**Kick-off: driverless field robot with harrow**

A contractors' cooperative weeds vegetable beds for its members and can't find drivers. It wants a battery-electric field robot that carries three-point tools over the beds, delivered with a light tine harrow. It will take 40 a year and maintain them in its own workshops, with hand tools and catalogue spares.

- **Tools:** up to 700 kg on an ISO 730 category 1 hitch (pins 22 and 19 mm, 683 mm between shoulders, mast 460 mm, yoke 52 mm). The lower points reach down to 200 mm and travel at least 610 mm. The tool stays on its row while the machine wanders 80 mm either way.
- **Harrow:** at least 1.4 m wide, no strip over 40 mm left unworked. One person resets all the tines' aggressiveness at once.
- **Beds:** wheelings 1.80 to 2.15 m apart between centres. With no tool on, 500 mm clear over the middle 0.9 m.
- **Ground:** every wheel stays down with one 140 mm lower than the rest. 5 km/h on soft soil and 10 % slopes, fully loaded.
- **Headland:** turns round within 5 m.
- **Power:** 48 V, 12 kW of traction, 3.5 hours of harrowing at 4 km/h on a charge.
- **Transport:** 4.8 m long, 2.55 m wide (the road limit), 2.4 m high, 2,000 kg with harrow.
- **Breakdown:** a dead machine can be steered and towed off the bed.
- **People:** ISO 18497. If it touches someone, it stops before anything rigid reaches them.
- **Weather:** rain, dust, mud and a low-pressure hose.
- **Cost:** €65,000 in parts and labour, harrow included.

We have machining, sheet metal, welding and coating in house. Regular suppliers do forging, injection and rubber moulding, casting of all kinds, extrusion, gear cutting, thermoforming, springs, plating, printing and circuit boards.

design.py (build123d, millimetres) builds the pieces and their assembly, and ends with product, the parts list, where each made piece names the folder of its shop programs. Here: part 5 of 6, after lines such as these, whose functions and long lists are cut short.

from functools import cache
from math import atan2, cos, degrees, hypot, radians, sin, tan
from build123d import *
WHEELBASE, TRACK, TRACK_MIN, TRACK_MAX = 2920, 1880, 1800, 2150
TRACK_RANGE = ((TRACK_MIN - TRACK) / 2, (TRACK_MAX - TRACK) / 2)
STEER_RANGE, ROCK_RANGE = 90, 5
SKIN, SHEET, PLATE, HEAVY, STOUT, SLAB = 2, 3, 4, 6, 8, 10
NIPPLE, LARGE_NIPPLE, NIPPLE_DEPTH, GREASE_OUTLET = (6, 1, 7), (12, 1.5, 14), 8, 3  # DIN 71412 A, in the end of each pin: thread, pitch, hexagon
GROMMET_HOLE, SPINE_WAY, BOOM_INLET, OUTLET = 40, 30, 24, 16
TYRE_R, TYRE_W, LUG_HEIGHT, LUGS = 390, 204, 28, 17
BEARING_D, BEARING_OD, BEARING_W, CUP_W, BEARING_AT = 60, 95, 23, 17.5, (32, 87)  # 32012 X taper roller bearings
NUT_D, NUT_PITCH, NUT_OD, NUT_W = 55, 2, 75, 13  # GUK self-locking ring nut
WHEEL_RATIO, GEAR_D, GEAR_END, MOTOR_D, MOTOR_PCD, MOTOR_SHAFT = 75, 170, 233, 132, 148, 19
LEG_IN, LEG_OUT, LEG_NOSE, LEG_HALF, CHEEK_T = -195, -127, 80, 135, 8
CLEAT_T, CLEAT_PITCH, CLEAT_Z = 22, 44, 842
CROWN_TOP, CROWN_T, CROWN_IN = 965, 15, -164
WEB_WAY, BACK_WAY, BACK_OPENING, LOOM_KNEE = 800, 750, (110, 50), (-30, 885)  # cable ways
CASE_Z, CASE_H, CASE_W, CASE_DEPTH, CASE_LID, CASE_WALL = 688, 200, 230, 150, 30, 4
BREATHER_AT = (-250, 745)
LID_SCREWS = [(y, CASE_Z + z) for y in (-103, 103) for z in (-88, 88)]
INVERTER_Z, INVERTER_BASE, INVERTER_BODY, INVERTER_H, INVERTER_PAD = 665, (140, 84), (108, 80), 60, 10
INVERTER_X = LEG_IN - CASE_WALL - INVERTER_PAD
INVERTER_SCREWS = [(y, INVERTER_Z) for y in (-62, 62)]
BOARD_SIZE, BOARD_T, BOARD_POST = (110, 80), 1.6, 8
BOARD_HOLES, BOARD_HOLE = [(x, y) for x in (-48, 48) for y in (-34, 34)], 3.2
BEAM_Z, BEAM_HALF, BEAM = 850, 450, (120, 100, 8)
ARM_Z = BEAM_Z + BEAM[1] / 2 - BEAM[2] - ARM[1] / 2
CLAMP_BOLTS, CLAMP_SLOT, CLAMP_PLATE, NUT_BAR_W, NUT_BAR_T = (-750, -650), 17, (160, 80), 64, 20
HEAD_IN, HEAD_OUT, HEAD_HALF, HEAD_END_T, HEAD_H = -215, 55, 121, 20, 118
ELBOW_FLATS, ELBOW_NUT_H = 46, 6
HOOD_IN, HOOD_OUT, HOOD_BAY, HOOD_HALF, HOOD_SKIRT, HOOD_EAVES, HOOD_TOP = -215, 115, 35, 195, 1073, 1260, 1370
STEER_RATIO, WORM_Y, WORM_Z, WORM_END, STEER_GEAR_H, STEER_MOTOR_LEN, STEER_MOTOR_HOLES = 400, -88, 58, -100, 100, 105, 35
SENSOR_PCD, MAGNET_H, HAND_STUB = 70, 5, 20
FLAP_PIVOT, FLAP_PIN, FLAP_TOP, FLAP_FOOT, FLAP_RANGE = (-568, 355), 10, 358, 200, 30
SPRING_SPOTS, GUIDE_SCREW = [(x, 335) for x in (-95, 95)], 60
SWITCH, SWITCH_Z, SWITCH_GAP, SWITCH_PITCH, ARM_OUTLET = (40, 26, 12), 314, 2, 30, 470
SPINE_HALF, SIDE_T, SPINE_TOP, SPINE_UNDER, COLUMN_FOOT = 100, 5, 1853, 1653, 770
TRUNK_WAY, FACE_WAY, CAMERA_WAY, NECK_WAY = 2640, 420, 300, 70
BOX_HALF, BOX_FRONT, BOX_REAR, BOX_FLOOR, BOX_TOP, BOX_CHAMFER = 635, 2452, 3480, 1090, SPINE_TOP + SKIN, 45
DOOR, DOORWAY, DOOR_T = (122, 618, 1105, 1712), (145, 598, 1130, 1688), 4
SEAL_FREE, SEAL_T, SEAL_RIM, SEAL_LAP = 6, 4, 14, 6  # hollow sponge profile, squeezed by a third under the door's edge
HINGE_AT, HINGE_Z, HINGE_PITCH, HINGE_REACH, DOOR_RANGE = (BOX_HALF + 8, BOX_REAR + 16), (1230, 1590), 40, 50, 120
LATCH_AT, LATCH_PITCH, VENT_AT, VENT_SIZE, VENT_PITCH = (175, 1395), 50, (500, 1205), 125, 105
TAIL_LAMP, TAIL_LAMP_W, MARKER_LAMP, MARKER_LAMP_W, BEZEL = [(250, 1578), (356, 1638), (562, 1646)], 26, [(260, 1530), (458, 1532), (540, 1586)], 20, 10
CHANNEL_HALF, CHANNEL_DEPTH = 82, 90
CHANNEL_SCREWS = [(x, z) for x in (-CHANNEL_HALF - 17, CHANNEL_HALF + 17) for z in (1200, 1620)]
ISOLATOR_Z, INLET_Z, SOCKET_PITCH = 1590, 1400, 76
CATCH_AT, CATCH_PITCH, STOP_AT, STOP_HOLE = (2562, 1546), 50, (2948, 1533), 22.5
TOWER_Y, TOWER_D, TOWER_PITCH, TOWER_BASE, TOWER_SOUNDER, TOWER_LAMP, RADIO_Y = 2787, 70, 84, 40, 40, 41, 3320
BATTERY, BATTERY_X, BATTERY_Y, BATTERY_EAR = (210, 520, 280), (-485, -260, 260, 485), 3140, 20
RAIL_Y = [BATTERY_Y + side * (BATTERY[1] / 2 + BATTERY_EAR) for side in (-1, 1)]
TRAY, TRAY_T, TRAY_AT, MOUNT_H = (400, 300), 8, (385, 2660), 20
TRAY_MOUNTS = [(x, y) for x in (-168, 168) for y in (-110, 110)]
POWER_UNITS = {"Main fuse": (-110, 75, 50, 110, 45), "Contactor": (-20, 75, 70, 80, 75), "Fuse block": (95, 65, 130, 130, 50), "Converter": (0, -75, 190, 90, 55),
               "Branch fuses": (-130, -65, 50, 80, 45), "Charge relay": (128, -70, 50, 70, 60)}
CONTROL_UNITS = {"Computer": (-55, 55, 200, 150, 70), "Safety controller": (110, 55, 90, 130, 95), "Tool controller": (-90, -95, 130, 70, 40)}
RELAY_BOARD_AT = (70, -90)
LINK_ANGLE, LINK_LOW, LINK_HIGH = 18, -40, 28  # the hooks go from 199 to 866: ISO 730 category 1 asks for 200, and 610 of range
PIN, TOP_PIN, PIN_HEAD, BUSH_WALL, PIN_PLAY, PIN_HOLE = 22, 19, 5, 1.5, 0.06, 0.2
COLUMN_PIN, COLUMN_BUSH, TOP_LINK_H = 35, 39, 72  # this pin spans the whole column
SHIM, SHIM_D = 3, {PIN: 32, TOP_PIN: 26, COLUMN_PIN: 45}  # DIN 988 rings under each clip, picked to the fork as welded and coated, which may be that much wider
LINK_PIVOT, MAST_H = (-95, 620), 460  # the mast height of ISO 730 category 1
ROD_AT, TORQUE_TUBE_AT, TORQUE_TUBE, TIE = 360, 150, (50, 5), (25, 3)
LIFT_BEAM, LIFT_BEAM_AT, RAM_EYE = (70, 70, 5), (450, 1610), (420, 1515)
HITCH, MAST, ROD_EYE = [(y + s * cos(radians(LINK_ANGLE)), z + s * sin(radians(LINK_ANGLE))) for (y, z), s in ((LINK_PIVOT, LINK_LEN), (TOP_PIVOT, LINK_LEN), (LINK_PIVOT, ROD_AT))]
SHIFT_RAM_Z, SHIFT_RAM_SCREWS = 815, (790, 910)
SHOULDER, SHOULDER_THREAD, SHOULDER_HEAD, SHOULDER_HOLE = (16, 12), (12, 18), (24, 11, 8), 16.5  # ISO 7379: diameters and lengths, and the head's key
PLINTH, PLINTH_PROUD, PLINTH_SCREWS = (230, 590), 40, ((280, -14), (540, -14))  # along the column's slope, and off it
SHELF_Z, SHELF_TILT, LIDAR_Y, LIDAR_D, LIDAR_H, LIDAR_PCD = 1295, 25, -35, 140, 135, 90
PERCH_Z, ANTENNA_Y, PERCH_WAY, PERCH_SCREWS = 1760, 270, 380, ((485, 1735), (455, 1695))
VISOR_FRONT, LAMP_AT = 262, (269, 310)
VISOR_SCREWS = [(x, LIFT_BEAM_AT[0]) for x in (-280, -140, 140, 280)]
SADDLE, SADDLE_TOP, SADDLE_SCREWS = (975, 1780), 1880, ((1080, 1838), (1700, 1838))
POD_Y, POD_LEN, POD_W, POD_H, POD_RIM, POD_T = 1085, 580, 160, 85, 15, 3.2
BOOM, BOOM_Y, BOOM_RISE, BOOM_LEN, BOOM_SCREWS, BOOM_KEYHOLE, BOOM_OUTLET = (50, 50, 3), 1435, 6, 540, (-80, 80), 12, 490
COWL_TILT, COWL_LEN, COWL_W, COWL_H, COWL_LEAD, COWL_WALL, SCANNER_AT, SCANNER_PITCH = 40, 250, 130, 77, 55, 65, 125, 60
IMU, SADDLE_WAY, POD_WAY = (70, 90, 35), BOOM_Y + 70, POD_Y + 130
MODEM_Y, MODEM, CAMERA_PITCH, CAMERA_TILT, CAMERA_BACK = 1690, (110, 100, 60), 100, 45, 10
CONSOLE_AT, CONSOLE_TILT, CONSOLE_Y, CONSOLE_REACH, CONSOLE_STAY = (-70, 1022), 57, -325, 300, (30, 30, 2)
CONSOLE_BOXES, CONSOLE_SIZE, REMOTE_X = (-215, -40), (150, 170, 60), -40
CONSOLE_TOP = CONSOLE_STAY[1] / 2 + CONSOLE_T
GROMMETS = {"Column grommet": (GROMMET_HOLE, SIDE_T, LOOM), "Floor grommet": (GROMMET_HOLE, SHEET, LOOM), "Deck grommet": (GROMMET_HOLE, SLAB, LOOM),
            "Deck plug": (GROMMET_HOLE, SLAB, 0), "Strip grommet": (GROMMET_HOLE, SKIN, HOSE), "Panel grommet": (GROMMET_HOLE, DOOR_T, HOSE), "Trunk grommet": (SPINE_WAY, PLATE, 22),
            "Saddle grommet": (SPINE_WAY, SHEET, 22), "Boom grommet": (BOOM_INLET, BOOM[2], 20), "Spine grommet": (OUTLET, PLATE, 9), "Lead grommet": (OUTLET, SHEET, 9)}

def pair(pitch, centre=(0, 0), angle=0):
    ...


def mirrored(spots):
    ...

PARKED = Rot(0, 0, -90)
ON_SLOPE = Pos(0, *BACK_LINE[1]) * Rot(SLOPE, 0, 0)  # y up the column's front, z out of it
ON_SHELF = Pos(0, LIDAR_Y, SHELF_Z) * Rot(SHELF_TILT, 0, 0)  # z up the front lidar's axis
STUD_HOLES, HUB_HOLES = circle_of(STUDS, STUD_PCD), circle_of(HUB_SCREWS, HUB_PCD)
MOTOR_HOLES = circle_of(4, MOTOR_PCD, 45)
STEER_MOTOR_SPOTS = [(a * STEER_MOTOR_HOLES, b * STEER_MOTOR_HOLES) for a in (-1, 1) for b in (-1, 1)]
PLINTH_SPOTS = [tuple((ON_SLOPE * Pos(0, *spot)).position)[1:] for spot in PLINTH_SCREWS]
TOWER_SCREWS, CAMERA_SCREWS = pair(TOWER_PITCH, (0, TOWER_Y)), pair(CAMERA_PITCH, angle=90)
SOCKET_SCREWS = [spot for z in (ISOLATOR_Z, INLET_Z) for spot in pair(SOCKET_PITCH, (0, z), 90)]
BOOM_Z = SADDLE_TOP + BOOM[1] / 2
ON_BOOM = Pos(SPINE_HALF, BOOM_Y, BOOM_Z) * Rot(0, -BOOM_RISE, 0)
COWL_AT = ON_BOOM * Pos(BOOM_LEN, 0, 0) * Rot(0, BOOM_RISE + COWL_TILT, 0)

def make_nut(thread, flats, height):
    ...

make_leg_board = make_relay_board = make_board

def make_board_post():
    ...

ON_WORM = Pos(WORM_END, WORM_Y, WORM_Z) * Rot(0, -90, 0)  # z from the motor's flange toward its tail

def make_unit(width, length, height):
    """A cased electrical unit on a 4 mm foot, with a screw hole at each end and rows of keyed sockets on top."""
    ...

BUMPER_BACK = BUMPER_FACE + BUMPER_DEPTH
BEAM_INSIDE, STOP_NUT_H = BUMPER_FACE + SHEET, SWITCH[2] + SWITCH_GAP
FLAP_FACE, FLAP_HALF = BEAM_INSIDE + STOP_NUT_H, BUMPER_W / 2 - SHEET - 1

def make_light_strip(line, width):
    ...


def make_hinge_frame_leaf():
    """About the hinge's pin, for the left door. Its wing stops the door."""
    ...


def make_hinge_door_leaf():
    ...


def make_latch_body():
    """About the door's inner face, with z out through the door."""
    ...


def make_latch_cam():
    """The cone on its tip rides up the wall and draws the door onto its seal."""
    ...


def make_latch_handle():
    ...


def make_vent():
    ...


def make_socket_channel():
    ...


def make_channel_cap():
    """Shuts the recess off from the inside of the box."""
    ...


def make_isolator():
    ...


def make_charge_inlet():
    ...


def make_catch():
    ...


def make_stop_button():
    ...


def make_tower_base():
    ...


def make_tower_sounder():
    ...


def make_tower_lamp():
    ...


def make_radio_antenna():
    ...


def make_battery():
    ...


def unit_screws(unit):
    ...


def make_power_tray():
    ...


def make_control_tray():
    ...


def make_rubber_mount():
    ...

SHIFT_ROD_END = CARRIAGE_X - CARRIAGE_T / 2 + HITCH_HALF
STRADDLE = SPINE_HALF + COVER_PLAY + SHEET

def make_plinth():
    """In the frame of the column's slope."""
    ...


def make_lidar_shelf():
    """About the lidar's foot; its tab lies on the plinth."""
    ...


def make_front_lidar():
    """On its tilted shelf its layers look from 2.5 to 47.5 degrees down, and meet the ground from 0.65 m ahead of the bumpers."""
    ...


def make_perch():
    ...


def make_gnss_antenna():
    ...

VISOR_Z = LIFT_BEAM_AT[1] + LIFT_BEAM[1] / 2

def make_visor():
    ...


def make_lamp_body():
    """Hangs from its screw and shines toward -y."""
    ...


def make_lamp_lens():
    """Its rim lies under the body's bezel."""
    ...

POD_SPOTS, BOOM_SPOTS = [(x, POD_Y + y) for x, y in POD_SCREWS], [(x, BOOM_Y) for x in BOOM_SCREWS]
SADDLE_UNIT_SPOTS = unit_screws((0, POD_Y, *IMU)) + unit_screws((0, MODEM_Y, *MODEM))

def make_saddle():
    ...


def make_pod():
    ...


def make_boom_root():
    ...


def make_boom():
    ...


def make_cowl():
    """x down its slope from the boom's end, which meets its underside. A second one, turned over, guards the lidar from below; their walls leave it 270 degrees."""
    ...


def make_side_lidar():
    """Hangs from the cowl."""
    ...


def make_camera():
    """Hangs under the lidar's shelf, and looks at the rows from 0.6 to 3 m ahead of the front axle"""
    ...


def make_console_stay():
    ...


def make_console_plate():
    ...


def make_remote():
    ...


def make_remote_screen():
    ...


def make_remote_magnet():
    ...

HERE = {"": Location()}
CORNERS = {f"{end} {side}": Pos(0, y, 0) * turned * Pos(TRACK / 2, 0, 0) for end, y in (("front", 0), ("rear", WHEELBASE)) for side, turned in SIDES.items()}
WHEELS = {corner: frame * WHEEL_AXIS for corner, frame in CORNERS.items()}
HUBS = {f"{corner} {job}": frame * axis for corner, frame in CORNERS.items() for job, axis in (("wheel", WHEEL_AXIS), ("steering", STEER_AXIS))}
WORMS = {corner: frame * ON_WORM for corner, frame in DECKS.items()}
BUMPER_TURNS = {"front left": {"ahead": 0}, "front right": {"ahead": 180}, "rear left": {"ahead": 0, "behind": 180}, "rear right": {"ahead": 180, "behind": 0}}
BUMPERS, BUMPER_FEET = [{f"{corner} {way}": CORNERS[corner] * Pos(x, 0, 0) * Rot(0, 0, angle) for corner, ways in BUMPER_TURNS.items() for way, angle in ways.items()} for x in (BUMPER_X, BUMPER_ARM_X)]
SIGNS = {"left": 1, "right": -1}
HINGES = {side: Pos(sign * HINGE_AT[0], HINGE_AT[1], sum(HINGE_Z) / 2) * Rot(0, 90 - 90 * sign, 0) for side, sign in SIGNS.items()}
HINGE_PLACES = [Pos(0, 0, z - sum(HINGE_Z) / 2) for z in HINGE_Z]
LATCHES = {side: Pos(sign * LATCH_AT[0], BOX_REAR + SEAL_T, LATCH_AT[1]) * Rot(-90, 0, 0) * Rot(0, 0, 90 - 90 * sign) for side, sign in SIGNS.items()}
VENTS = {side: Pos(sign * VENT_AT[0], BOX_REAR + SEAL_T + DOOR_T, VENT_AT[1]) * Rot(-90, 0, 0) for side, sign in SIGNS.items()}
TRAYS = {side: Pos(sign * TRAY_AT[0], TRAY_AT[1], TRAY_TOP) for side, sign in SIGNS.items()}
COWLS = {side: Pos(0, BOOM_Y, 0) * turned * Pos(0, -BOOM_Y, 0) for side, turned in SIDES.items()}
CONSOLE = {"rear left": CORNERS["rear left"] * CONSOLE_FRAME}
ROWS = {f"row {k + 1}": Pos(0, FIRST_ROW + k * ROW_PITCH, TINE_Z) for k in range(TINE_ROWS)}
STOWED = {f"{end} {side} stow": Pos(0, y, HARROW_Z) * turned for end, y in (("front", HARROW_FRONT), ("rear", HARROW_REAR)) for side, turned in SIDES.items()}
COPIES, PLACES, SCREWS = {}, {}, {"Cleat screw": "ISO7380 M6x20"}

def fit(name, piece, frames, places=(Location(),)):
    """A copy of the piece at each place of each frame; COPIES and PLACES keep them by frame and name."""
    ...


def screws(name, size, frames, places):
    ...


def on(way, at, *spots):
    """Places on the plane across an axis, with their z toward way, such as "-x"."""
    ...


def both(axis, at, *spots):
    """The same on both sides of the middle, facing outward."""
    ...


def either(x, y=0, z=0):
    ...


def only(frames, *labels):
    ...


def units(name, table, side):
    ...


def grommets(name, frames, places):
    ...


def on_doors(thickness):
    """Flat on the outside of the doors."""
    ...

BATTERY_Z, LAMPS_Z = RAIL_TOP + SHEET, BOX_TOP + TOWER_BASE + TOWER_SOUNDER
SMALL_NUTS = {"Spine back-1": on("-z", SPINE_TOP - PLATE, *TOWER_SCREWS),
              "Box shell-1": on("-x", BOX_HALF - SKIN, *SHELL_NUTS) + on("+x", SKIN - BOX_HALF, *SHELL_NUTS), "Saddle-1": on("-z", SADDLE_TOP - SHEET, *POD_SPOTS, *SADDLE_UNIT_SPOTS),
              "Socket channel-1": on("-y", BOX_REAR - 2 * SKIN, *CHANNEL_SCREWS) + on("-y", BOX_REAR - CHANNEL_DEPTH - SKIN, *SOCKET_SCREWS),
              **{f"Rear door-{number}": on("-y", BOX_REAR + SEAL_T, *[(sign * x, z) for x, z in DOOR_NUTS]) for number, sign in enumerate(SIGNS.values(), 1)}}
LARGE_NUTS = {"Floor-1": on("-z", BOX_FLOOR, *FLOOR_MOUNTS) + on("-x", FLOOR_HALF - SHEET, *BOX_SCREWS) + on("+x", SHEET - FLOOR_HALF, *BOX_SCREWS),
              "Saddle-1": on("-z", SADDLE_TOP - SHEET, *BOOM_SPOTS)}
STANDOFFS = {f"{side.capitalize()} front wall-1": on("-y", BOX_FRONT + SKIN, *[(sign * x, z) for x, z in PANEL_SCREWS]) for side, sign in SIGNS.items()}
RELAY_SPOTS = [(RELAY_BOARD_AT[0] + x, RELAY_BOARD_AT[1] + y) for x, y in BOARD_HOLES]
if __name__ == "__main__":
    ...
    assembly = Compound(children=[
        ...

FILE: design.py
        *fit("Tail lamp", make_light_strip(TAIL_LAMP, TAIL_LAMP_W), on_doors(HEAVY)),  # Tail lamp
        *fit("Marker lamp", make_light_strip(MARKER_LAMP, MARKER_LAMP_W), on_doors(HEAVY)),  # Marker lamp
        *fit("Hinge frame leaf", make_hinge_frame_leaf(), HINGES, HINGE_PLACES),  # Hinge frame leaf
        *fit("Hinge door leaf", make_hinge_door_leaf(), HINGES, HINGE_PLACES),  # Hinge door leaf
        *screws("Hinge frame screw", "ISO7380 M5x16", HINGES, [leaf * place for leaf in HINGE_PLACES for place in on("+x", 0, *pair(HINGE_PITCH, (-HINGE_REACH, 0), 90))]),  # Hinge frame screw
        *screws("Hinge door screw", "ISO7380 M5x16", HINGES, [leaf * place for leaf in HINGE_PLACES for place in on("+y", 0, *pair(HINGE_PITCH, (-HINGE_REACH - 10, 0), 90))]),  # Hinge door screw
        *fit("Latch body", make_latch_body(), LATCHES),  # Latch body

        *fit("Latch cam", make_latch_cam(), LATCHES),  # Latch cam
        *fit("Latch handle", make_latch_handle(), LATCHES),  # Latch handle
        *screws("Handle screw", "ISO7380 M5x10", LATCHES, on("+z", DOOR_T + 18)),  # Handle screw
        *screws("Latch screw", "ISO7380 M5x10", LATCHES, on("+z", DOOR_T, *pair(LATCH_PITCH, angle=90))),  # Latch screw
        *fit("Vent", make_vent(), VENTS),  # Vent
        *screws("Vent screw", "ISO7380 M5x16", VENTS, on("+z", 10, *pair(VENT_PITCH))),  # Vent screw
        *fit("Socket channel", make_socket_channel(), HERE),  # Socket channel
        *fit("Channel cap", make_channel_cap(), HERE, [Pos(0, 0, z) for z in (DOORWAY[2] - SKIN, DOOR[3])]),  # Channel cap
        *screws("Channel screw", "ISO7380 M5x8", HERE, on("+y", BOX_REAR, *CHANNEL_SCREWS)),  # Channel screw
        *fit("Isolator", make_isolator(), HERE, on("+y", BOX_REAR - CHANNEL_DEPTH, (0, ISOLATOR_Z))),  # Isolator
        *fit("Charge inlet", make_charge_inlet(), HERE, on("+y", BOX_REAR - CHANNEL_DEPTH, (0, INLET_Z))),  # Charge inlet
        *screws("Socket screw", "ISO4762 M5x12", HERE, on("+y", BOX_REAR - CHANNEL_DEPTH + 6, *SOCKET_SCREWS)),  # Socket screw
        *fit("Catch", make_catch(), HERE, [place * Rot(0, 0, 90) for place in both("x", BOX_HALF, CATCH_AT)]),  # Catch
        *screws("Catch screw", "ISO7380 M5x10", HERE, both("x", BOX_HALF + 4, *pair(CATCH_PITCH, CATCH_AT))),  # Catch screw
        *fit("Stop button", make_stop_button(), HERE, both("x", BOX_HALF, STOP_AT)),  # Stop button
        *fit("Button nut", make_nut(22, 27, 6), HERE, both("x", BOX_HALF - SKIN - 6, STOP_AT)),  # Button nut
        *fit("Tower base", make_tower_base(), HERE, [Pos(0, TOWER_Y, BOX_TOP)]),  # Tower base
        *fit("Tower sounder", make_tower_sounder(), HERE, [Pos(0, TOWER_Y, BOX_TOP + TOWER_BASE)]),  # Tower sounder
        *fit("White tower lamp", make_tower_lamp(), HERE, [Pos(0, TOWER_Y, LAMPS_Z)]),  # White tower lamp
        *fit("Green tower lamp", make_tower_lamp(), HERE, [Pos(0, TOWER_Y, LAMPS_Z + TOWER_LAMP)]),  # Green tower lamp
        *fit("Amber tower lamp", make_tower_lamp(), HERE, [Pos(0, TOWER_Y, LAMPS_Z + 2 * TOWER_LAMP)]),  # Amber tower lamp
        *fit("Red tower lamp", make_tower_lamp(), HERE, [Pos(0, TOWER_Y, LAMPS_Z + 3 * TOWER_LAMP)]),  # Red tower lamp
        *screws("Tower screw", "ISO4762 M5x16", HERE, on("+z", BOX_TOP + 5, *TOWER_SCREWS)),  # Tower screw
        *fit("Radio antenna", make_radio_antenna(), HERE, [Pos(0, RADIO_Y, BOX_TOP)]),  # Radio antenna
        *fit("Antenna nut", make_nut(16, 22, 6), HERE, on("-z", SPINE_TOP, (0, RADIO_Y))),  # Antenna nut
        # Batteries and electrics
        *fit("Battery", make_battery(), HERE, [Pos(x, BATTERY_Y, BATTERY_Z) for x in BATTERY_X]),  # Battery
        *screws("Battery screw", "ISO4017 M8x25", HERE, on("+z", BATTERY_Z + 6, *[(x, y) for x in BATTERY_X for y in RAIL_Y])),  # Battery screw
        *fit("Rubber mount", make_rubber_mount(), TRAYS, on("+z", -TRAY_T - MOUNT_H, *TRAY_MOUNTS)),  # Rubber mount
        *fit("Power tray", make_power_tray(), only(TRAYS, "left")),  # Power tray
        *fit("Control tray", make_control_tray(), only(TRAYS, "right")),  # Control tray
        *screws("Tray screw", "ISO4762 M6x16", TRAYS, on("+z", 0, *TRAY_MOUNTS)),  # Tray screw
        *units("Main fuse", POWER_UNITS, "left"),  # Main fuse
        *units("Contactor", POWER_UNITS, "left"),  # Contactor
        *units("Fuse block", POWER_UNITS, "left"),  # Fuse block
        *units("Converter", POWER_UNITS, "left"),  # Converter
        *units("Branch fuses", POWER_UNITS, "left"),  # Branch fuses
        *units("Charge relay", POWER_UNITS, "left"),  # Charge relay
        *units("Computer", CONTROL_UNITS, "right"),  # Computer
        *units("Safety controller", CONTROL_UNITS, "right"),  # Safety controller
        *units("Tool controller", CONTROL_UNITS, "right"),  # Tool controller
        *screws("Unit screw", "ISO4762 M5x12", only(TRAYS, "left"), on("+z", 4, *[spot for unit in POWER_UNITS.values() for spot in unit_screws(unit)])),  # Unit screw
        *screws("Unit screw", "ISO4762 M5x12", only(TRAYS, "right"), on("+z", 4, *[spot for unit in CONTROL_UNITS.values() for spot in unit_screws(unit)])),  # Unit screw
        *fit("Board post", make_board_post(), only(TRAYS, "right"), on("+z", 0, *RELAY_SPOTS)),  # Board post
        *fit("Relay board", make_relay_board(), only(TRAYS, "right"), on("+z", BOARD_POST, RELAY_BOARD_AT)),  # Relay board
        *screws("Board screw", "ISO4762 M3x6", only(TRAYS, "right"), on("+z", BOARD_POST + BOARD_T, *RELAY_SPOTS)),  # Board screw
        # Sensors and lamps
        *fit("Plinth", make_plinth(), HERE, [ON_SLOPE]),  # Plinth
        *fit("Lidar shelf", make_lidar_shelf(), HERE, [ON_SHELF]),  # Lidar shelf
        *fit("Front lidar", make_front_lidar(), HERE, [ON_SHELF * Pos(0, 0, PLATE)]),  # Front lidar
        *screws("Front lidar screw", "ISO4762 M6x12", HERE, [ON_SHELF * place for place in on("-z", 0, *pair(LIDAR_PCD))]),  # Front lidar screw
        *fit("Perch", make_perch(), HERE),  # Perch
        *fit("GNSS antenna", make_gnss_antenna(), HERE, [Pos(0, ANTENNA_Y, PERCH_Z)]),  # GNSS antenna
        *screws("Antenna screw", "ISO4017 M16x20", HERE, on("-z", PERCH_Z - SHEET, (0, ANTENNA_Y))),  # Antenna screw
        *fit("Saddle", make_saddle(), HERE),  # Saddle
        *screws("Bracket screw", "ISO7380 M5x8", HERE, both("x", STRADDLE, *PLINTH_SPOTS, *PERCH_SCREWS, *SADDLE_SCREWS)),  # Bracket screw
        *fit("Visor", make_visor(), HERE),  # Visor
        *screws("Visor screw", "ISO7380 M5x8", HERE, on("+z", VISOR_Z + SHEET, *VISOR_SCREWS)),  # Visor screw
        *fit("Lamp body", make_lamp_body(), HERE, either(*LAMP_AT, VISOR_Z)),  # Lamp body
        *fit("Lamp lens", make_lamp_lens(), HERE, either(*LAMP_AT, VISOR_Z)),  # Lamp lens
        *screws("Lamp screw", "ISO7380 M8x16", HERE, on("+z", VISOR_Z + SHEET, *mirrored([LAMP_AT]))),  # Lamp screw
        *fit("Inertial unit", make_unit(*IMU), HERE, [Pos(0, POD_Y, SADDLE_TOP)]),  # Inertial unit
        *fit("Modem", make_unit(*MODEM), HERE, [Pos(0, MODEM_Y, SADDLE_TOP)]),  # Modem
        *screws("Saddle unit screw", "ISO4762 M5x10", HERE, on("+z", SADDLE_TOP + 4, *SADDLE_UNIT_SPOTS)),  # Saddle unit screw
        *fit("Pod", make_pod(), HERE, [Pos(0, POD_Y, SADDLE_TOP)]),  # Pod
        *screws("Pod screw", "ISO7380 M5x10", HERE, on("+z", SADDLE_TOP + POD_T, *POD_SPOTS)),  # Pod screw
        *fit("Boom root", make_boom_root(), HERE, [Pos(0, BOOM_Y, BOOM_Z)]),  # Boom root
        *fit("Boom", make_boom(), COWLS, [ON_BOOM]),  # Boom
        *fit("Cowl", make_cowl(), COWLS, [COWL_AT, COWL_AT * Pos(0, 0, -2 * COWL_H) * Rot(180, 0, 0)]),  # Cowl
        *screws("Boom screw", "ISO4762 M6x10", HERE, on("+z", SADDLE_TOP + BOOM[2], *BOOM_SPOTS)),  # Boom screw
        *grommets("Saddle grommet", HERE, on("+z", SADDLE_TOP, (0, SADDLE_WAY), (0, POD_WAY))),  # Saddle grommet
        *grommets("Boom grommet", HERE, on("+y", BOOM_Y + BOOM[0] / 2, (0, BOOM_Z))),  # Boom grommet
        *grommets("Lead grommet", COWLS, [ON_BOOM * on("-z", -BOOM[1] / 2, (BOOM_OUTLET, 0))[0]]),  # Lead grommet
        *grommets("Lead grommet", {"plinth": ON_SLOPE * Pos(0, FACE_WAY, PLINTH_PROUD), "perch": Pos(0, PERCH_WAY, PERCH_Z)}, [Location()]),  # Lead grommet
        *fit("Side lidar", make_side_lidar(), COWLS, [COWL_AT * Pos(SCANNER_AT, 0, 0)]),  # Side lidar
        *screws("Side lidar screw", "ISO7380 M6x12", COWLS, [COWL_AT * place for place in on("+z", SHEET, *pair(SCANNER_PITCH, (SCANNER_AT, 0)))]),  # Side lidar screw
        *fit("Row camera", make_camera(), HERE, [ON_SHELF]),  # Row camera
        *screws("Camera screw", "ISO4762 M5x8", HERE, [ON_SHELF * place for place in on("-z", -4, *CAMERA_SCREWS)]),  # Camera screw
        *fit("Console stay", make_console_stay(), CONSOLE, [Pos(0, -HEAD_HALF - CONSOLE_REACH / 2, 0) * Rot(0, 0, 90)]),  # Console stay
        *fit("Console plate", make_console_plate(), CONSOLE),  # Console plate
        *fit("Console", make_unit(*CONSOLE_SIZE), CONSOLE, [Pos(CONSOLE_BOXES[0], CONSOLE_Y, CONSOLE_TOP)]),  # Console
        *fit("Tool socket box", make_unit(*CONSOLE_SIZE), CONSOLE, [Pos(CONSOLE_BOXES[1], CONSOLE_Y, CONSOLE_TOP)]),  # Tool socket box
        *screws("Console screw", "ISO4762 M5x10", CONSOLE, on("+z", CONSOLE_TOP + 4, *[spot for x in CONSOLE_BOXES for spot in unit_screws((x, CONSOLE_Y, *CONSOLE_SIZE))])),  # Console screw
        *fit("Remote control", make_remote(), only(CORNERS, "rear left"), [Pos(REMOTE_X, 0, HOOD_TOP)]),  # Remote control
        *fit("Remote screen", make_remote_screen(), only(CORNERS, "rear left"), [Pos(REMOTE_X, 0, HOOD_TOP)]),  # Remote screen
        *fit("Remote magnet", make_remote_magnet(), only(CORNERS, "rear left"), [Pos(REMOTE_X, 0, HOOD_TOP)]),  # Remote magnet
    ])

    # ------------------------------------------------------------ pieces

    WHITE, GREEN, BLUE, YELLOW, BLACK = "#f0f0ec paint", "#3c9e2f paint", "#1c6cb8 paint", "#f0c419 paint", "#1c1c1e paint"
    S235, S355, DC01, C45, ALUMINIUM = "mild steel S235", "structural steel S355", "steel DC01", "steel C45", "aluminium 5052-H32"
    made = {
        (S355, WHITE): ["Spine side", "Column rear", "Axle beam", "Post", "Rock hanger", "Base bearer", "Base runner", "Link hanger", "Hanger tie", "Lift beam", "Ram ear", "Top boss", "Rock boss",
                        "Tow lug", "Arm tube", "Nut bar", "Clamp plate", "Riser", "Head end", "Head cheek", "Head floor", "Deck", "Leg cheek", "Leg web", "Leg back", "Leg crown", "Lower link", "Torque tube",
                        "Top link", "Top link end", "Hitch side", "Hitch tube", "Mast ear", "Shift sleeve", "Left carriage plate", "Right carriage plate", "Post cap", "Post diaphragm", "Sway brace", "Hook bar", "Lower hook", "Eye bar", "Top eye"],
        (S235, WHITE): ["Column front", "Spine back", "Spine belly", "Floor", "Battery rail", "Hanger face", "Leg nose", "Visor", "Boom root", "Boom", "Cowl", "Console stay",
                        "Console plate", "Left panel", "Right panel", "Front boss", "Battery slide", "Beam cap", "Harrow handle"],
        (DC01, WHITE): ["Motor cover", "Cover foot", "Cover top", "Cable duct", "Front strip", "Box shell", "Left front wall", "Right front wall", "Rear wall"],
        (DC01, GREEN): ["Hood", "Rear hood", "Hood end", "Hood bay", "Hood bulkhead"],
        (DC01, BLACK): ["Socket channel", "Channel cap", "Lamp bezel"],
        (S235, GREEN): ["Bumper foot", "Bumper arm", "Bumper beam", "Bumper ear", "Plinth", "Lidar shelf", "Perch", "Saddle", "Rear door"],
        (S235, BLACK): ["Keeper", "Flap"],
        (S235, BLUE): ["Headstock", "Head tube", "Cross rail", "Runner", "Rib", "Stay", "Tine bar A", "Tine bar B", "Tine bar C", "Lifting eye", "Hitch lug", "Yoke plate", "Leg socket",
                       "Bar hanger", "Rake crank", "Rake link", "Quadrant", "Parking leg", "Parking foot"],
        (S355, BLUE): ["Hitch pin"],
        (S235, YELLOW): ["Tool bar", "Tool lug", "End guard"],
        (ALUMINIUM, "aluminium"): ["Power tray", "Control tray"],
        (C45, "zinc steel"): ["Link pin", "Mast pin", "Flap pin"],
        ("hardened shaft steel", "chrome"): ["Shift bar", "Rock pin"],
        ("alloy steel 42CrMo4", "blackened steel"): ["Spindle"],
        ("alloy steel 42CrMo4", "zinc steel"): ["Column pin"],
        ("ductile iron", WHITE): ["Hub housing"],
        ("phosphor bronze", "bronze"): ["Rock bush"],
        ("spring steel", "#4a4d52 paint"): ["Tine"],
        ("stainless steel 304", "stainless steel"): ["Flap spring"],
        ("ASA", "#f4f4f0 plastic"): ["Pod"],
        ("FR4", "green"): ["Leg board", "Relay board"],
    }
    pieces = {name: {"folder": name.lower().replace(" ", "_"), "material": material, "finish": finish} for (material, finish), names in made.items() for name in names}
    pieces |= {name: {"bought": size} for name, size in (SCREWS | {"E-clip": "DIN6799 8", "Clinch nut": "CLINCH M5", "Large clinch nut": "CLINCH M6", "Standoff": "STANDOFF M5x6", "Rake washer": "ISO7089 M12"}).items()}

    def thread(d, pitch, spots, start, end, male=False):
        """Threads along a bought piece's z."""
        return [{"male": male, "d": d, "pitch": pitch, "from": [*spot, start], "to": [*spot, end]} for spot in spots]

    def threads_at(d, pitch, places, depth):
        """Tapped holes that go in against the z of those places."""
        return [{"male": False, "d": d, "pitch": pitch, "from": tuple(place.position), "to": tuple((place * Pos(0, 0, -depth)).position)} for place in places]

    def buy(sold_as, parts):
        """One bought unit: for each of its parts the material, finish, grams and threads."""
        for name, (material, finish, grams, *threads) in parts.items():
            pieces[name] = {"bought": sold_as, "material": material, "finish": finish, "grams": grams} | ({"threads": sum(threads, [])} if threads else {})

    MIDDLE, DARK, GREY = [(0, 0)], "black plastic", "#c4c8cc plastic"
    buy("wheel: 7.50-16 lug tyre on a 5.50F x 16 rim, 5 x 140", {"Tyre": ("rubber NR", "#2a2a2a rubber", 19000), "Rim": ("steel", WHITE, 11000)})
    buy("taper roller bearing 32012 X, 60 x 95 x 23", {"Bearing cone": ("steel", "steel", 400), "Bearing cup": ("steel", "steel", 190)})
    buy("radial shaft seal 70 x 95 x 10", {"Hub seal": ("rubber NBR", "black rubber", 45)})
    buy("self-locking ring nut GUK M55 x 2, 75 x 13", {"Lock nut": ("steel", "zinc steel", 170, thread(NUT_D, NUT_PITCH, MIDDLE, 0, NUT_W))})
    buy("parallel key DIN 6885 A 16 x 10 x 63", {"Key": ("steel", "steel", 75)})
    buy("planetary wheel reducer 75:1, 1300 N m, oil bath, hardened output hub", {"Wheel gear": ("cast iron", "#3a3d42 paint", 14500, thread(6, 1, MOTOR_HOLES, GEAR_END, GEAR_END - 14)),
                                                             "Planet carrier": ("steel", "steel", 3600), "Sun shaft": ("steel", "steel", 230)})
    buy("permanent magnet motor 48 V 3 kW 3000 rpm, with encoder and 24 V 16 N m spring brake with release screws", {
        "Wheel stator": ("aluminium", "#2a2c30 paint", 6800), "Wheel rotor": ("steel", "steel", 2900), "Wheel brake": ("steel", "zinc steel", 1600), "Wheel encoder": ("aluminium", DARK, 120)})
    buy("planetary and worm gearbox 400:1, 1000 N m, self-locking, bronze rim on a hardened hub, with a hexagon for hand drive", {
        "Steering gear": ("cast iron", "#7d858c paint", 11000, thread(10, 1.5, HUB_HOLES, 0, 20), thread(4, 0.7, pair(SENSOR_PCD), STEER_GEAR_H, STEER_GEAR_H - 10),
                          threads_at(6, 1, [ON_WORM * Pos(*spot) for spot in STEER_MOTOR_SPOTS], 16)),
        "Worm wheel": ("steel", "bronze", 5500, thread(8, 1.25, MIDDLE, STEER_GEAR_H - 1, STEER_GEAR_H - 15)), "Worm": ("steel", "steel", 1900)})
    buy("brushless motor 48 V 750 W 3000 rpm with encoder, IP65", {"Steering stator": ("aluminium", "#2a2c30 paint", 1900), "Steering rotor": ("steel", "steel", 900)})
    buy("magnetic absolute encoder, 14 bit, CANopen, 24 V, IP67", {"Angle encoder": ("aluminium", "aluminium", 160)})
    buy("magnet screw M8 for a magnetic encoder", {"Encoder magnet": ("stainless steel", "stainless steel", 9, thread(8, 1.25, MIDDLE, 0, -10, True))})
    buy("junction box 80 V 100 A with a 30 A fuse and keyed plugs, IP67", {"Junction box": ("PA6-GF30", GREY, 400)})
    buy("two-piece cable cleat for 26 mm, with M6 inserts", {"Cable cleat": ("PA6", DARK, 90, [{"male": False, "d": 6, "pitch": 1, "from": [x, -CLEAT_T / 2, z], "to": [x, CLEAT_T / 2, z]}
                                                                                              for x, z in pair(CLEAT_PITCH, (0, CLEAT_Z - LOOM_KNEE[1]))])})
    buy("brushless servo driver 48 V 20 A, 45 A peak, CANopen, safe torque off, IP67", {"Steering driver": ("aluminium", DARK, 450)})
    buy("traction inverter 48 V 75 A, 150 A peak, CANopen, safe torque off, keyed plugs", {"Inverter": ("aluminium", "aluminium", 1100, thread(3, 0.5, BOARD_HOLES, INVERTER_H, INVERTER_H - 7))})
    buy("die-cast enclosure 200 x 230 x 180 with a mounting pad and two cable openings", {
        "Drive case": ("aluminium", WHITE, 2500, threads_at(6, 1, on("-x", LEG_IN - CASE_DEPTH, *LID_SCREWS), 20), threads_at(5, 0.8, on("-x", INVERTER_X, *INVERTER_SCREWS), 12),
                       threads_at(12, 1.5, both("y", CASE_W / 2, BREATHER_AT), CASE_WALL))})
    buy("membrane breather M12 x 1.5, IP67", {"Breather": ("PA6", DARK, 10, thread(12, 1.5, MIDDLE, 0, -8, True))})
    buy("membrane cable entry plate for a 110 x 50 opening", {"Back entry": ("rubber EPDM", "black rubber", 85)})
    buy("membrane cable entry plate for a 96 x 36 opening", {"Duct entry": ("rubber EPDM", "black rubber", 35)})
    buy("split round cable entry plate for a 110 opening, IP54", {"Trunk entry": ("rubber EPDM", "black rubber", 95)})
    buy("polyurethane seam sealant", {"Seam sealant": ("rubber", "#d8d8d4 rubber", 110)})
    buy("hollow sponge door seal 20 x 6, self-adhesive, joined into a frame", {"Door seal": ("foam", "black rubber", 70)})
    buy("lid of the die-cast enclosure, with its gasket", {"Drive lid": ("aluminium", WHITE, 800)})
    buy("hexagon spacer M3 x 8, male and female", {"Board post": ("brass", "brass", 2, thread(3, 0.5, MIDDLE, 0, -4, True), thread(3, 0.5, MIDDLE, BOARD_POST, 2))})
    buy("foam safety bumper profile 96 x 97, 330 long", {"Bumper pad": ("foam", "#f0c419 rubber", 400)})
    buy("flat inductive safety switch 40 x 26 x 12, 24 V, two outputs, on with metal within 3.2 mm and off beyond 5.5", {"Bumper switch": ("PBT-GF30", DARK, 40, thread(4, 0.7, pair(SWITCH_PITCH), 0, 10))})
    buy("hexagon spacer nut M6 x 14", {"Stop nut": ("steel", "zinc steel", 7, thread(6, 1, MIDDLE, 0, STOP_NUT_H))})
    for name, (d, pitch, flats), grams in (("Grease nipple", NIPPLE, 3), ("Large grease nipple", LARGE_NIPPLE, 10)):
        buy(f"grease nipple DIN 71412 A M{d} x {pitch}", {name: ("steel", "zinc steel", grams, thread(d, pitch, MIDDLE, 0, -5.5, True))})
    buy("V-ring 70", {"Dust ring": ("rubber NBR", "black rubber", 10)})
    buy("rod wiper 50 x 60 x 7", {"Wiper": ("rubber NBR", "black rubber", 8)})
    buy("top link pin, category 1, 19 x 75", {"Top pin": ("steel", "zinc steel", 240)})
    buy("spring cotter clip DIN 11024 4", {"R-clip": ("spring steel", "zinc steel", 15)})
    pieces["R-clip"]["flexible"] = True
    buy("wrapped bronze bush 22 x 25 x 20", {"Link bush": ("bronze", "bronze", 19)})
    buy("wrapped bronze bush 19 x 22 x 20", {"Mast bush": ("bronze", "bronze", 17)})
    buy("wrapped bronze bush 35 x 39 x 20", {"Column bush": ("bronze", "bronze", 41)})
    buy("wrapped bronze bush 50 x 55 x 40, lined with PTFE", {"Slide bush": ("bronze", "bronze", 140)})
    buy("DIN6799 15", {"Pin clip": ("spring steel", "blackened steel", 4)})
    buy("DIN6799 24", {"Column clip": ("spring steel", "blackened steel", 12)})
    for name, bore, grams in (("Link shim", PIN, 10), ("Mast shim", TOP_PIN, 6), ("Column shim", COLUMN_PIN, 15)):
        buy(f"shim rings DIN 988 {bore} x {SHIM_D[bore]}, a pack of {SHIM} mm in steps of 0.5", {name: ("stainless steel", "stainless steel", grams)})
    buy("turnbuckle DIN 1478 M20, with two weld-on studs and lock nuts", {"Turnbuckle": ("steel", "zinc steel", 840), "Turnbuckle stud": ("steel", WHITE, 500), "Turnbuckle nut": ("steel", "zinc steel", 65)})
    buy("ball screw linear actuator 48 V 12 kN, 450 stroke, with brake, limit switches and position sensor", {
        "Ram motor": ("aluminium", "#1e1e20 paint", 5200), "Ram tube": ("aluminium", "#dcdee0 paint", 3700), "Ram rod": ("stainless steel", "chrome", 3200)})
    buy("ball screw linear actuator 48 V 8 kN, 200 stroke, with brake, limit switches and position sensor", {
        "Shift ram": ("aluminium", "#1e1e20 paint", 5400, thread(8, 1.25, [(0, z - SHIFT_RAM_Z) for z in SHIFT_RAM_SCREWS], 0, 18)),
        "Shift rod": ("stainless steel", "chrome", 900, thread(12, 1.75, MIDDLE, SHIFT_ROD_END, SHIFT_ROD_END - 25))})
    buy("hexagon screw M8 x 20 with captive washer 32", {"Tine screw": ("steel", "zinc steel", 30, thread(8, 1.25, MIDDLE, 0, -17, True))})
    for name in ("Pivot screw", "Crank screw"):
        buy("shoulder screw ISO 7379 16 x 12, M12", {name: ("steel", "zinc steel", 70, thread(12, 1.75, MIDDLE, 0, -SHOULDER_THREAD[1], True))})
    buy("wing nut DIN 315 M10", {"Wing nut": ("steel", "zinc steel", 35, thread(10, 1.5, MIDDLE, 0, 10))})
    buy("rubber-lined cable clamp DIN 3016 12 x 15", {"P-clip": ("steel", "black rubber", 10)})
    buy("swept 90 degree conduit gland M40 x 1.5, which grips 26 mm", {"Loop elbow": ("PA6", DARK, 105, thread(GROMMET_HOLE, 1.5, MIDDLE, SLAB - 1, SLAB + ELBOW_NUT_H + 2, True))})
    buy("gland nut M40 x 1.5", {"Elbow nut": ("brass", "nickel", 28, thread(GROMMET_HOLE, 1.5, MIDDLE, 0, ELBOW_NUT_H))})
    for name, (hole, wall, bore) in GROMMETS.items():
        buy(f"rubber grommet for a {hole} hole in {wall} mm, " + (f"split, bore {bore}" if bore else "blind"), {name: ("rubber EPDM", "black rubber", round(hole * hole * (wall + 7) / 1500))})
    buy("rubber edge guard for 5 mm plate, 240 long", {"Edge guard": ("rubber EPDM", "black rubber", 8)})
    buy("cabinet hinge with 120 degree stop", {"Hinge frame leaf": ("zinc", WHITE, 190), "Hinge door leaf": ("zinc", WHITE, 180)})
    buy("cam latch with a square spindle", {"Latch body": ("zinc", BLACK, 60, thread(5, 0.8, pair(LATCH_PITCH, angle=90), 0, 0.2 - SEAL_T - SKIN)),
                                            "Latch cam": ("steel", BLACK, 60, thread(5, 0.8, MIDDLE, DOOR_T + 15.5, DOOR_T + 4))})
    buy("T-handle 70 for an 8 mm square spindle", {"Latch handle": ("PA6-GF30", DARK, 35)})
    buy("flexible LED strip 24 V 4 W, red, 26 x 6, IP67, self-adhesive", {"Tail lamp": ("silicone", "#c01e36 plastic", 65)})
    buy("flexible LED strip 24 V 3 W, amber, 20 x 6, IP67, self-adhesive", {"Marker lamp": ("silicone", "#f4c040 plastic", 45)})
    buy("filter fan 125 x 125, 24 V 4 W, IP55", {"Vent": ("ABS", DARK, 260)})
    buy("battery isolator 48 V 500 A, lockable", {"Isolator": ("PA6-GF30", "#c0281e plastic", 400)})
    buy("charging inlet 48 V 160 A with pilot, CAN and auxiliary 24 V contacts and a sprung cap, IP67", {"Charge inlet": ("PA6-GF30", DARK, 250)})
    buy("lashing cleat, 70 long", {"Catch": ("stainless steel", "stainless steel", 70)})
    buy("emergency stop button 22 mm, two break contacts", {"Stop button": ("PA6", "#8a1c18 plastic", 60, thread(22, 1.5, MIDDLE, 0, -16, True))})
    buy("panel nut M22 x 1.5", {"Button nut": ("PA6", DARK, 3, thread(22, 1.5, MIDDLE, 0, 6))})
    buy("signal tower 70 mm, 24 V 10 W, four lamp modules and a 105 dB sounder", {
        "Tower base": ("PC", DARK, 130), "Tower sounder": ("PC", DARK, 90), "White tower lamp": ("PC", "#e4f0ee plastic", 70), "Green tower lamp": ("PC", "#2f9a62 plastic", 70),
        "Amber tower lamp": ("PC", "#f08a4a plastic", 70), "Red tower lamp": ("PC", "#b01e2e plastic", 70)})
    buy("radio receiver 24 V for the remote control, with its antenna, CAN and two safety outputs, M16 x 1.5 stud", {"Radio antenna": ("ASA", DARK, 220, thread(16, 1.5, MIDDLE, 0, -16, True))})
    buy("panel nut M16 x 1.5", {"Antenna nut": ("brass", "nickel", 9, thread(16, 1.5, MIDDLE, 0, 6))})
    buy("lithium iron phosphate battery 51.2 V 105 Ah, with management board on CAN, wake input, fuse and thermistors", {"Battery": ("steel", "#34383e paint", 50000)})
    buy("rubber mount 25 x 20, M6 stud and M6 hole", {"Rubber mount": ("rubber NR", "black rubber", 25, thread(6, 1, MIDDLE, 0, -10, True), thread(6, 1, MIDDLE, MOUNT_H, MOUNT_H - 10))})
    buy("main fuse 80 V 400 A in its covered holder", {"Main fuse": ("PBT-GF30", DARK, 350)})
    buy("covered fuse holder 80 V, two ways of 20 A and 160 A", {"Branch fuses": ("PBT-GF30", DARK, 250)})
    buy("main contactor 48 V 500 A with precharge and mirror contact, 24 V coil", {"Contactor": ("PBT-GF30", GREY, 650)})
    buy("DC contactor 48 V 200 A, 24 V coil", {"Charge relay": ("PBT-GF30", GREY, 400)})
    buy("covered fuse and junction block 80 V 500 A, eleven ways", {"Fuse block": ("PBT-GF30", DARK, 1300)})
    buy("DC converter 48 V to 24 V 25 A, with standby over CAN", {"Converter": ("aluminium", "aluminium", 1300)})
    buy("navigation computer 24 V 60 W with RTK receiver", {"Computer": ("aluminium", "#2a2c30 paint", 2600)})
    buy("safety controller 24 V with geofence module", {"Safety controller": ("PC", "#f0c419 plastic", 700)})
    buy("three-channel actuator controller 48 V 25 A, CANopen, safe torque off", {"Tool controller": ("aluminium", "aluminium", 600)})
    buy("outdoor multi-layer safety lidar 24 V 12 W, 45 degrees of vertical field", {"Front lidar": ("aluminium", "#141416 paint", 1500, thread(6, 1, pair(LIDAR_PCD), 0, 12))})
    buy("compact outdoor lidar 24 V 5 W", {"Side lidar": ("aluminium", "#141416 paint", 1100, thread(6, 1, pair(SCANNER_PITCH), 0, -12))})
    buy("GNSS survey antenna", {"GNSS antenna": ("ASA", "#f4f4f0 plastic", 450, thread(16, 2, MIDDLE, 0, 24))})
    buy("LED work lamp 24 V 18 W", {"Lamp body": ("aluminium", BLACK, 520, thread(8, 1.25, MIDDLE, 0, -18)), "Lamp lens": ("PC", "#e2ecf0 plastic", 30)})
    buy("inertial unit 24 V, CANopen", {"Inertial unit": ("aluminium", "aluminium", 250)})
    buy("outdoor mobile modem 24 V with antennas", {"Modem": ("ASA", DARK, 500)})
    buy("row camera 24 V, IP67", {"Row camera": ("aluminium", "#141416 paint", 550)})
    buy("operator console 24 V, IP66", {"Console": ("ASA", GREY, 1000)})
    buy("tool socket box 24 V, IP66", {"Tool socket box": ("ASA", "#f0f0ec plastic", 900)})
    buy("remote control, by radio or by its lead", {"Remote control": ("PA6", "#55585e plastic", 1970, thread(8, 1.25, MIDDLE, 12, 26)), "Remote screen": ("PC", "#10202c plastic", 30)})
    buy("rubber-coated pot magnet 88, M8 stud", {"Remote magnet": ("neodymium", "black rubber", 200, thread(8, 1.25, MIDDLE, 12, 24, True))})

    # ------------------------------------------------------------ bodies

    def at(label, *names):
        return [copy for name in names for copy in COPIES.get((label, name), [])]

    def bumpers_of(corner):
        return [f"{corner} {way}" for way in BUMPER_TURNS[corner]]

    def sided(*names):
        return [copy for side in SIGNS for copy in at(side, *names)]

    def nuts_in(sheet):
        return at(sheet, "Clinch nut", "Large clinch nut")

    def pinned(*numbers):
        return [f"{name}-{number}" for number in numbers for name in ("Link pin", "Link shim", "Pin clip", "Grease nipple")]

    STILL, TURNING = ("Hub housing", "Bearing cup", "Hub seal"), ("Spindle", "Bearing cone", "Lock nut", "Key")
    TURNBUCKLE, MAST_PINNED = ("Turnbuckle", "Turnbuckle stud", "Turnbuckle nut"), ["Mast pin-1", "Mast shim-1", "Pin clip-9", "Grease nipple-9"]
    HOODS, INNER_ENDS = ("Hood", "Rear hood"), ("Hood bay", "Hood bulkhead")
    TINE_BARS, TAIL_LAMPS = ("Tine bar A", "Tine bar B", "Tine bar C"), ("Lamp bezel", "Tail lamp", "Marker lamp")
    bodies = {"frame": ["Spine side-1"], "rear axle": at("rear axle", "Axle beam", "Gib screw") + at("", "Rock boss", "Rock bush", "Dust ring", "Tow lug")}

    for c in CORNERS:
        bodies[f"{c} arm"] = at(f"{c} steering", *STILL) + at(
            c, "Arm tube", "Nut bar", "Riser", "Head end", "Head cheek", "Head floor", "Deck", "Deck grommet", "Loop elbow", "Elbow nut", "Deck plug", "Clamp plate", "Clamp bolt", "Steering gear", "Steering stator",
            "Steering motor screw", "Steering hub screw", "Angle encoder", "Encoder screw", "Junction box", "Steering driver", "Driver screw", *HOODS, "Hood end", *INNER_ENDS, "Hood screw",
            "Console stay", "Console plate", "Console", "Tool socket box", "Console screw", "Remote control", "Remote screen", "Remote magnet")
        bodies[f"{c} leg"] = at(f"{c} steering", *TURNING) + at(f"{c} wheel", *STILL) + at(
            c, "Worm wheel", "Leg cheek", "Leg web", "Leg back", "Leg crown", "Leg nose", "Crown bolt", "Wheel gear", "Wheel stator", "Wheel brake", "Wheel encoder", "Wheel motor screw", "Wheel hub screw",
            "Motor cover", "Cover foot", "Cover top", "Cable duct", "Cover screw", "Drive case", "Case screw", "Back entry", "Duct entry", "Inverter", "Inverter screw",
            "Board post", "Leg board", "Board screw", "Drive lid", "Lid screw", "Breather", "Encoder magnet", "Cable cleat", "Cleat screw")
        bodies[f"{c} wheel"] = at(f"{c} wheel", *TURNING) + at(c, "Planet carrier", "Rim", "Tyre", "Wheel bolt")
        bodies[f"{c} wheel rotor"], bodies[f"{c} steering rotor"] = at(c, "Wheel rotor", "Sun shaft"), at(c, "Steering rotor", "Worm")
        for b in bumpers_of(c):
            bodies[f"{c} leg"] += at(b, "Bumper foot", "Bumper arm", "Foot screw", "Bumper beam", "Bumper ear", "Flap pin", "E-clip", "Flap spring", "Guide screw", "Bumper switch")
            bodies[f"{c} leg"] += at(b, "Stop nut", "Switch screw", "Lead grommet")
            bodies[f"{b} flap"] = at(b, "Flap", "Bumper pad")
    bodies["lift frame"] = sided("Lower link", "Link bush") + at("", "Torque tube", "Sway brace")
    bodies["top link"] = at("", "Top link", "Top link end", *TURNBUCKLE, "Column bush", "Mast bush")
    bodies["hitch"] = at("", "Hitch side", "Hitch tube", "Mast ear", "Shift bar", "Bar screw", "Shift ram", "Shift ram screw", "Hitch screw") + at("hitch", "P-clip", "P-clip screw") + pinned(7, 8) + MAST_PINNED
    bodies["tool"] = at("", "Shift sleeve", "Slide bush", "Wiper", "Left carriage plate", "Right carriage plate", "Shift rod", "Shift rod screw", "Hook bar", "Lower hook", "Eye bar", "Top eye",
                        "Top pin", "R-clip", "Headstock", "Hitch lug", "Hitch pin", "Yoke plate", "Head tube", "Cross rail", "Runner", "Rib", "Stay", "Lifting eye", "Quadrant", "Leg socket",
                        "Tool bar", "Tool lug", "End guard", "Tool lug bolt") + ["Mast shim-2"]
    bodies["tool"] += [copy for label in ROWS | STOWED for copy in at(label, "Bar hanger", "Parking leg", "Parking foot", "Parking bolt", "Wing nut")]
    bodies |= {row: at(row, *TINE_BARS, "Tine", "Tine screw", "Pivot screw", "Rake crank", "Harrow handle", "Crank screw", "Rake washer", "Rake bolt") for row in ROWS}
    bodies["rake link"] = at("", "Rake link")
    for number, side in enumerate(SIGNS):
        bodies[f"{side} ram"], bodies[f"{side} rod"] = at(side, "Ram motor", "Ram tube"), at(side, "Ram rod") + pinned(3 + number)
        bodies[f"{side} door"] = at(side, "Rear door", "Hinge door leaf", "Hinge door screw", "Latch body", "Latch screw", "Vent", "Vent screw", *TAIL_LAMPS) + nuts_in(*at(side, "Rear door"))
        bodies[f"{side} latch"] = at(side, "Latch cam", "Latch handle", "Handle screw")

    # ------------------------------------------------------------ joins; welds are MIG, and TIG on the 2 mm sheet

    joins = []

    def join(kind, these, those):
        joins.extend([one, other, kind] for one in these for other in those)

    def join_each(kind, these, those):
        joins.extend([one, other, kind] for one, other in zip(these, those))

    join("weld", at("", "Spine side"), at("", "Column front", "Column rear", "Spine back", "Spine belly", "Axle beam", "Lift beam"))
    join_each("weld", at("", "Column front", "Column rear"), at("", "Spine back", "Spine belly"))
    join_each("weld", at("", "Spine side"), at("", "Top boss"))
    join("weld", at("", "Column front"), at("", "Column rear", "Front boss"))
    join("weld", at("", "Post"), at("", "Spine side", "Spine belly", "Post cap", "Post diaphragm", "Rock hanger", "Base runner", "Floor"))
    join("weld", at("", "Post cap"), at("", "Spine side", "Spine back"))
    join("weld", at("", "Base runner"), at("", "Rock hanger", "Floor"))
    join("weld", at("", "Base bearer"), at("", "Base runner", "Floor"))
    join("weld", at("", "Floor"), at("", "Battery rail", "Front strip"))
    for number, slide in enumerate(at("", "Battery slide")):
        join("weld", [slide], at("", "Battery rail")[BATTERY_X[number] < 0::2])
    join("weld", at("", "Front strip"), at("", "Spine belly"))
    join("press", at("", "Spine belly"), at("", "Trunk entry"))
    join("weld", at("", "Axle beam"), sided("Link hanger"))
    join("weld", at("", "Lift beam"), sided("Ram ear") + at("", "Beam cap"))
    join("weld", at("", "Hanger tie"), ["Link hanger-2", "Link hanger-3"])
    join("weld", at("rear axle", "Axle beam"), at("", "Rock boss", "Tow lug"))
    join("press", at("", "Rock boss"), at("", "Rock bush"))
    join_each("press", at("", "Rock bush"), at("", "Dust ring"))
    for c in CORNERS:
        for one, others in {"Arm tube": ["Nut bar"], "Riser": ["Arm tube", "Head end"], "Head cheek": ["Head end", "Head floor", "Deck"], "Head end": ["Head floor", "Deck"],
                            "Leg cheek": ["Leg web", "Leg back", "Leg crown", "Leg nose"], "Leg web": ["Leg crown"], "Motor cover": ["Cover foot", "Cover top"],
                            "Cover top": ["Cable duct"], "Console stay": ["Console plate"]}.items():
            join("weld", at(c, one), at(c, *others))
        join("weld", at(c, *HOODS), at(c, "Hood end", *INNER_ENDS))
    join("weld", at("rear left", "Console stay"), at("rear left", "Head cheek")[1:])
    join("magnet", at("rear left", "Remote magnet"), at("rear left", "Rear hood"))
    for hub in HUBS:
        join("press", at(hub, "Spindle"), at(hub, "Bearing cone"))
        join("press", at(hub, "Hub housing"), at(hub, "Bearing cup", "Hub seal"))
    for b in BUMPERS:
        join("weld", at(b, "Bumper arm"), at(b, "Bumper foot", "Bumper beam"))
        join("weld", at(b, "Bumper beam"), at(b, "Bumper ear"))
        join("glue", at(b, "Flap"), at(b, "Bumper pad"))
    for side in SIGNS:
        join("weld", at(side, "Hanger face"), at(side, "Link hanger"))
        join("weld", at(side, "Lower link"), at("", "Torque tube", "Sway brace"))
        join("glue", at(side, "Rear door"), at(side, *TAIL_LAMPS))
        join("press", at(side, "Lower link"), at(side, "Link bush"))
        join("weld", at(side, "Boom"), at("", "Boom root") + at(side, "Cowl")[:1])
        join("weld", at(side, "Cowl")[:1], at(side, "Cowl")[1:])
    join_each("press", at("", "Top link", "Top link end"), at("", "Column bush", "Mast bush"))
    join_each("weld", at("", "Top link", "Top link end"), at("", "Turnbuckle stud"))
    join("weld", at("", "Torque tube"), at("", "Sway brace"))
    join("weld", at("", "Hitch tube"), at("", "Hitch side", "Mast ear"))
    join("weld", at("", "Shift sleeve", "Hook bar", "Eye bar"), at("", "Left carriage plate", "Right carriage plate"))
    join("weld", at("", "Hook bar"), at("", "Lower hook"))
    join("weld", at("", "Eye bar"), at("", "Top eye"))
    join("clamp", at("", "R-clip"), at("", "Top pin"))
    join_each("press", at("", "Shift sleeve") * 4, at("", "Slide bush", "Wiper"))
    join("weld", at("", "Cross rail"), at("", "Runner", "Rib"))
    join("weld", at("", "Headstock"), ["Cross rail-1", "Head tube-1"])
    join("weld", at("", "Stay"), ["Cross rail-2", "Head tube-1"])
    join("weld", at("", "Stay"), at("", "Lifting eye"))
    join("weld", at("", "Quadrant"), ["Rib-2"])
    join("weld", at("", "Hitch lug"), ["Cross rail-1"])
    join_each("weld", at("", "Hitch lug"), at("", "Hitch pin"))
    join("weld", at("", "Head tube"), at("", "Yoke plate"))
    join_each("weld", sorted(at("", "Cross rail") * 2), at("", "Leg socket"))
    for row in ROWS:
        join_each("weld", at("", "Runner"), at(row, "Bar hanger"))
        join("weld", at(row, *TINE_BARS), at(row, "Rake crank", "Harrow handle"))
    for stow, rail in zip(STOWED, sorted(at("", "Cross rail") * 2)):
        join("weld", at(stow, "Parking leg"), at(stow, "Parking foot"))
        join("rests", at(stow, "Parking leg"), [rail])
    join("weld", at("", "Tool bar"), at("", "Tool lug", "End guard"))
    join("weld", at("", "Box shell"), at("", "Left front wall", "Right front wall", "Rear wall"))
    join("weld", at("", "Socket channel"), at("", "Channel cap"))
    for sheet in SMALL_NUTS | LARGE_NUTS | STANDOFFS:
        join("press", [sheet], nuts_in(sheet) + at(sheet, "Standoff"))  # clinched
    join_each("glue", at("", "Door seal"), at("", "Left front wall", "Right front wall", "Rear wall", "Rear wall"))
    join("glue", at("", "Seam sealant"), at("", "Floor", "Box shell"))
    join("weld", at("", "Plinth"), at("", "Lidar shelf"))

    # ------------------------------------------------------------ axes and drives

    def spot(frame, *point):
        """A point of one of the robot's frames, on the floor."""
        return tuple(round(value, 4) + 0.0 for value in (PARKED * frame * Pos(*point)).position)

    def heading(frame, *way):
        return tuple(round(value, 6) + 0.0 for value in (PARKED * frame * Pos(*way)).position - (PARKED * frame).position)

    def joint(name, kind, on_body, moves, point, axis, span=None, **more):
        joints.append({"name": name, "type": kind, "on": on_body, "moves": moves, "at": point, "axis": axis} | ({"range": span} if span else {}) | more)

    def ram_length(angle):
        return hypot(RAM_EYE[0] - LINK_PIVOT[0] - ROD_AT * cos(radians(angle)), RAM_EYE[1] - LINK_PIVOT[1] - ROD_AT * sin(radians(angle)))

    ROBOT = Location()
    X, Y, Z = [heading(ROBOT, *way) for way in ((1, 0, 0), (0, 1, 0), (0, 0, 1))]
    joints, stops, couples, drives, springs, loops = [], [], [], [], [], []
    joint("rock", "hinge", "frame", "rear axle", spot(ROBOT, 0, WHEELBASE, BEAM_Z), Y, [-ROCK_RANGE, ROCK_RANGE], holds_by="load")
    stops += [{"joint": "rock", "at": end, "between": [lug, "Rock hanger-1"]} for end, lug in zip((-ROCK_RANGE, ROCK_RANGE), at("", "Tow lug"))]
    for c, frame in CORNERS.items():
        carrier, beam = ("frame", "Axle beam-1") if c.startswith("front") else ("rear axle", "Axle beam-2")
        joint(f"{c} track", "slide", carrier, f"{c} arm", spot(frame, CLAMP_BOLTS[1], 0, ARM_Z), heading(frame, 1, 0, 0), TRACK_RANGE, holds_by=[at(c, "Clamp plate")[0], beam])
        stops += [{"joint": f"{c} track", "at": end, "between": [bolt, beam]} for end, bolt in zip(TRACK_RANGE, at(c, "Clamp bolt"))]
        joint(f"{c} steering", "hinge", f"{c} arm", f"{c} leg", spot(frame, 0, 0, CROWN_TOP + BEARING_AT[1]), Z, [-STEER_RANGE, STEER_RANGE])
        joint(f"{c} wheel", "hinge", f"{c} leg", f"{c} wheel", spot(frame, 0, 0, TYRE_R), X)
        joint(f"{c} steering rotor", "hinge", f"{c} arm", f"{c} steering rotor", spot(WORMS[c], 0, 0, 0), heading(WORMS[c], 0, 0, 1))
        joint(f"{c} wheel rotor", "hinge", f"{c} leg", f"{c} wheel rotor", spot(WHEELS[c], 0, 0, GEAR_END), X)
        couples.append({"follows": f"{c} steering rotor", "drive": f"{c} steering", "ratio": STEER_RATIO, "between": at(c, "Worm", "Worm wheel"), "unit": True})
        couples.append({"follows": f"{c} wheel rotor", "drive": f"{c} wheel", "ratio": WHEEL_RATIO, "between": at(c, "Sun shaft", "Planet carrier"), "unit": True})
        # Wheel: 9.5 N m x 75 x 0.95, and 38 rpm is 5.6 km/h. Steering: 2.4 N m x 400 x 0.45; it has no brake but its self-locking worm
        drives.append({"joint": f"{c} steering", "by": at(c, "Steering stator", "Steering rotor"), "rated": 430, "peak": 950, "speed": 45, "brake": True})
        drives.append({"joint": f"{c} wheel", "by": at(c, "Wheel stator", "Wheel rotor"), "rated": 680, "peak": 1130, "speed": 229, "brake": True})
        for b in bumpers_of(c):
            joint(f"{b} flap", "hinge", f"{c} leg", f"{b} flap", spot(BUMPERS[b], 0, *FLAP_PIVOT), heading(BUMPERS[b], 1, 0, 0), [0, FLAP_RANGE])
            stops += [{"joint": f"{b} flap", "at": end, "between": at(b, "Flap", stop)[:2]} for end, stop in ((0, "Stop nut"), (FLAP_RANGE, "Bumper beam"))]
            for spring, (x, z) in zip(at(b, "Flap spring"), SPRING_SPOTS):
                springs.append({"copy": spring, "from": [f"{c} leg", spot(BUMPERS[b], x, BUMPER_BACK - SHEET, z)], "to": [f"{b} flap", spot(BUMPERS[b], x, FLAP_FACE + SHEET, z)]})
    joint("lift", "hinge", "frame", "lift frame", spot(ROBOT, 0, *LINK_PIVOT), X, [LINK_LOW - LINK_ANGLE, LINK_HIGH - LINK_ANGLE])
    joint("hitch", "hinge", "lift frame", "hitch", spot(ROBOT, 0, *HITCH), X)
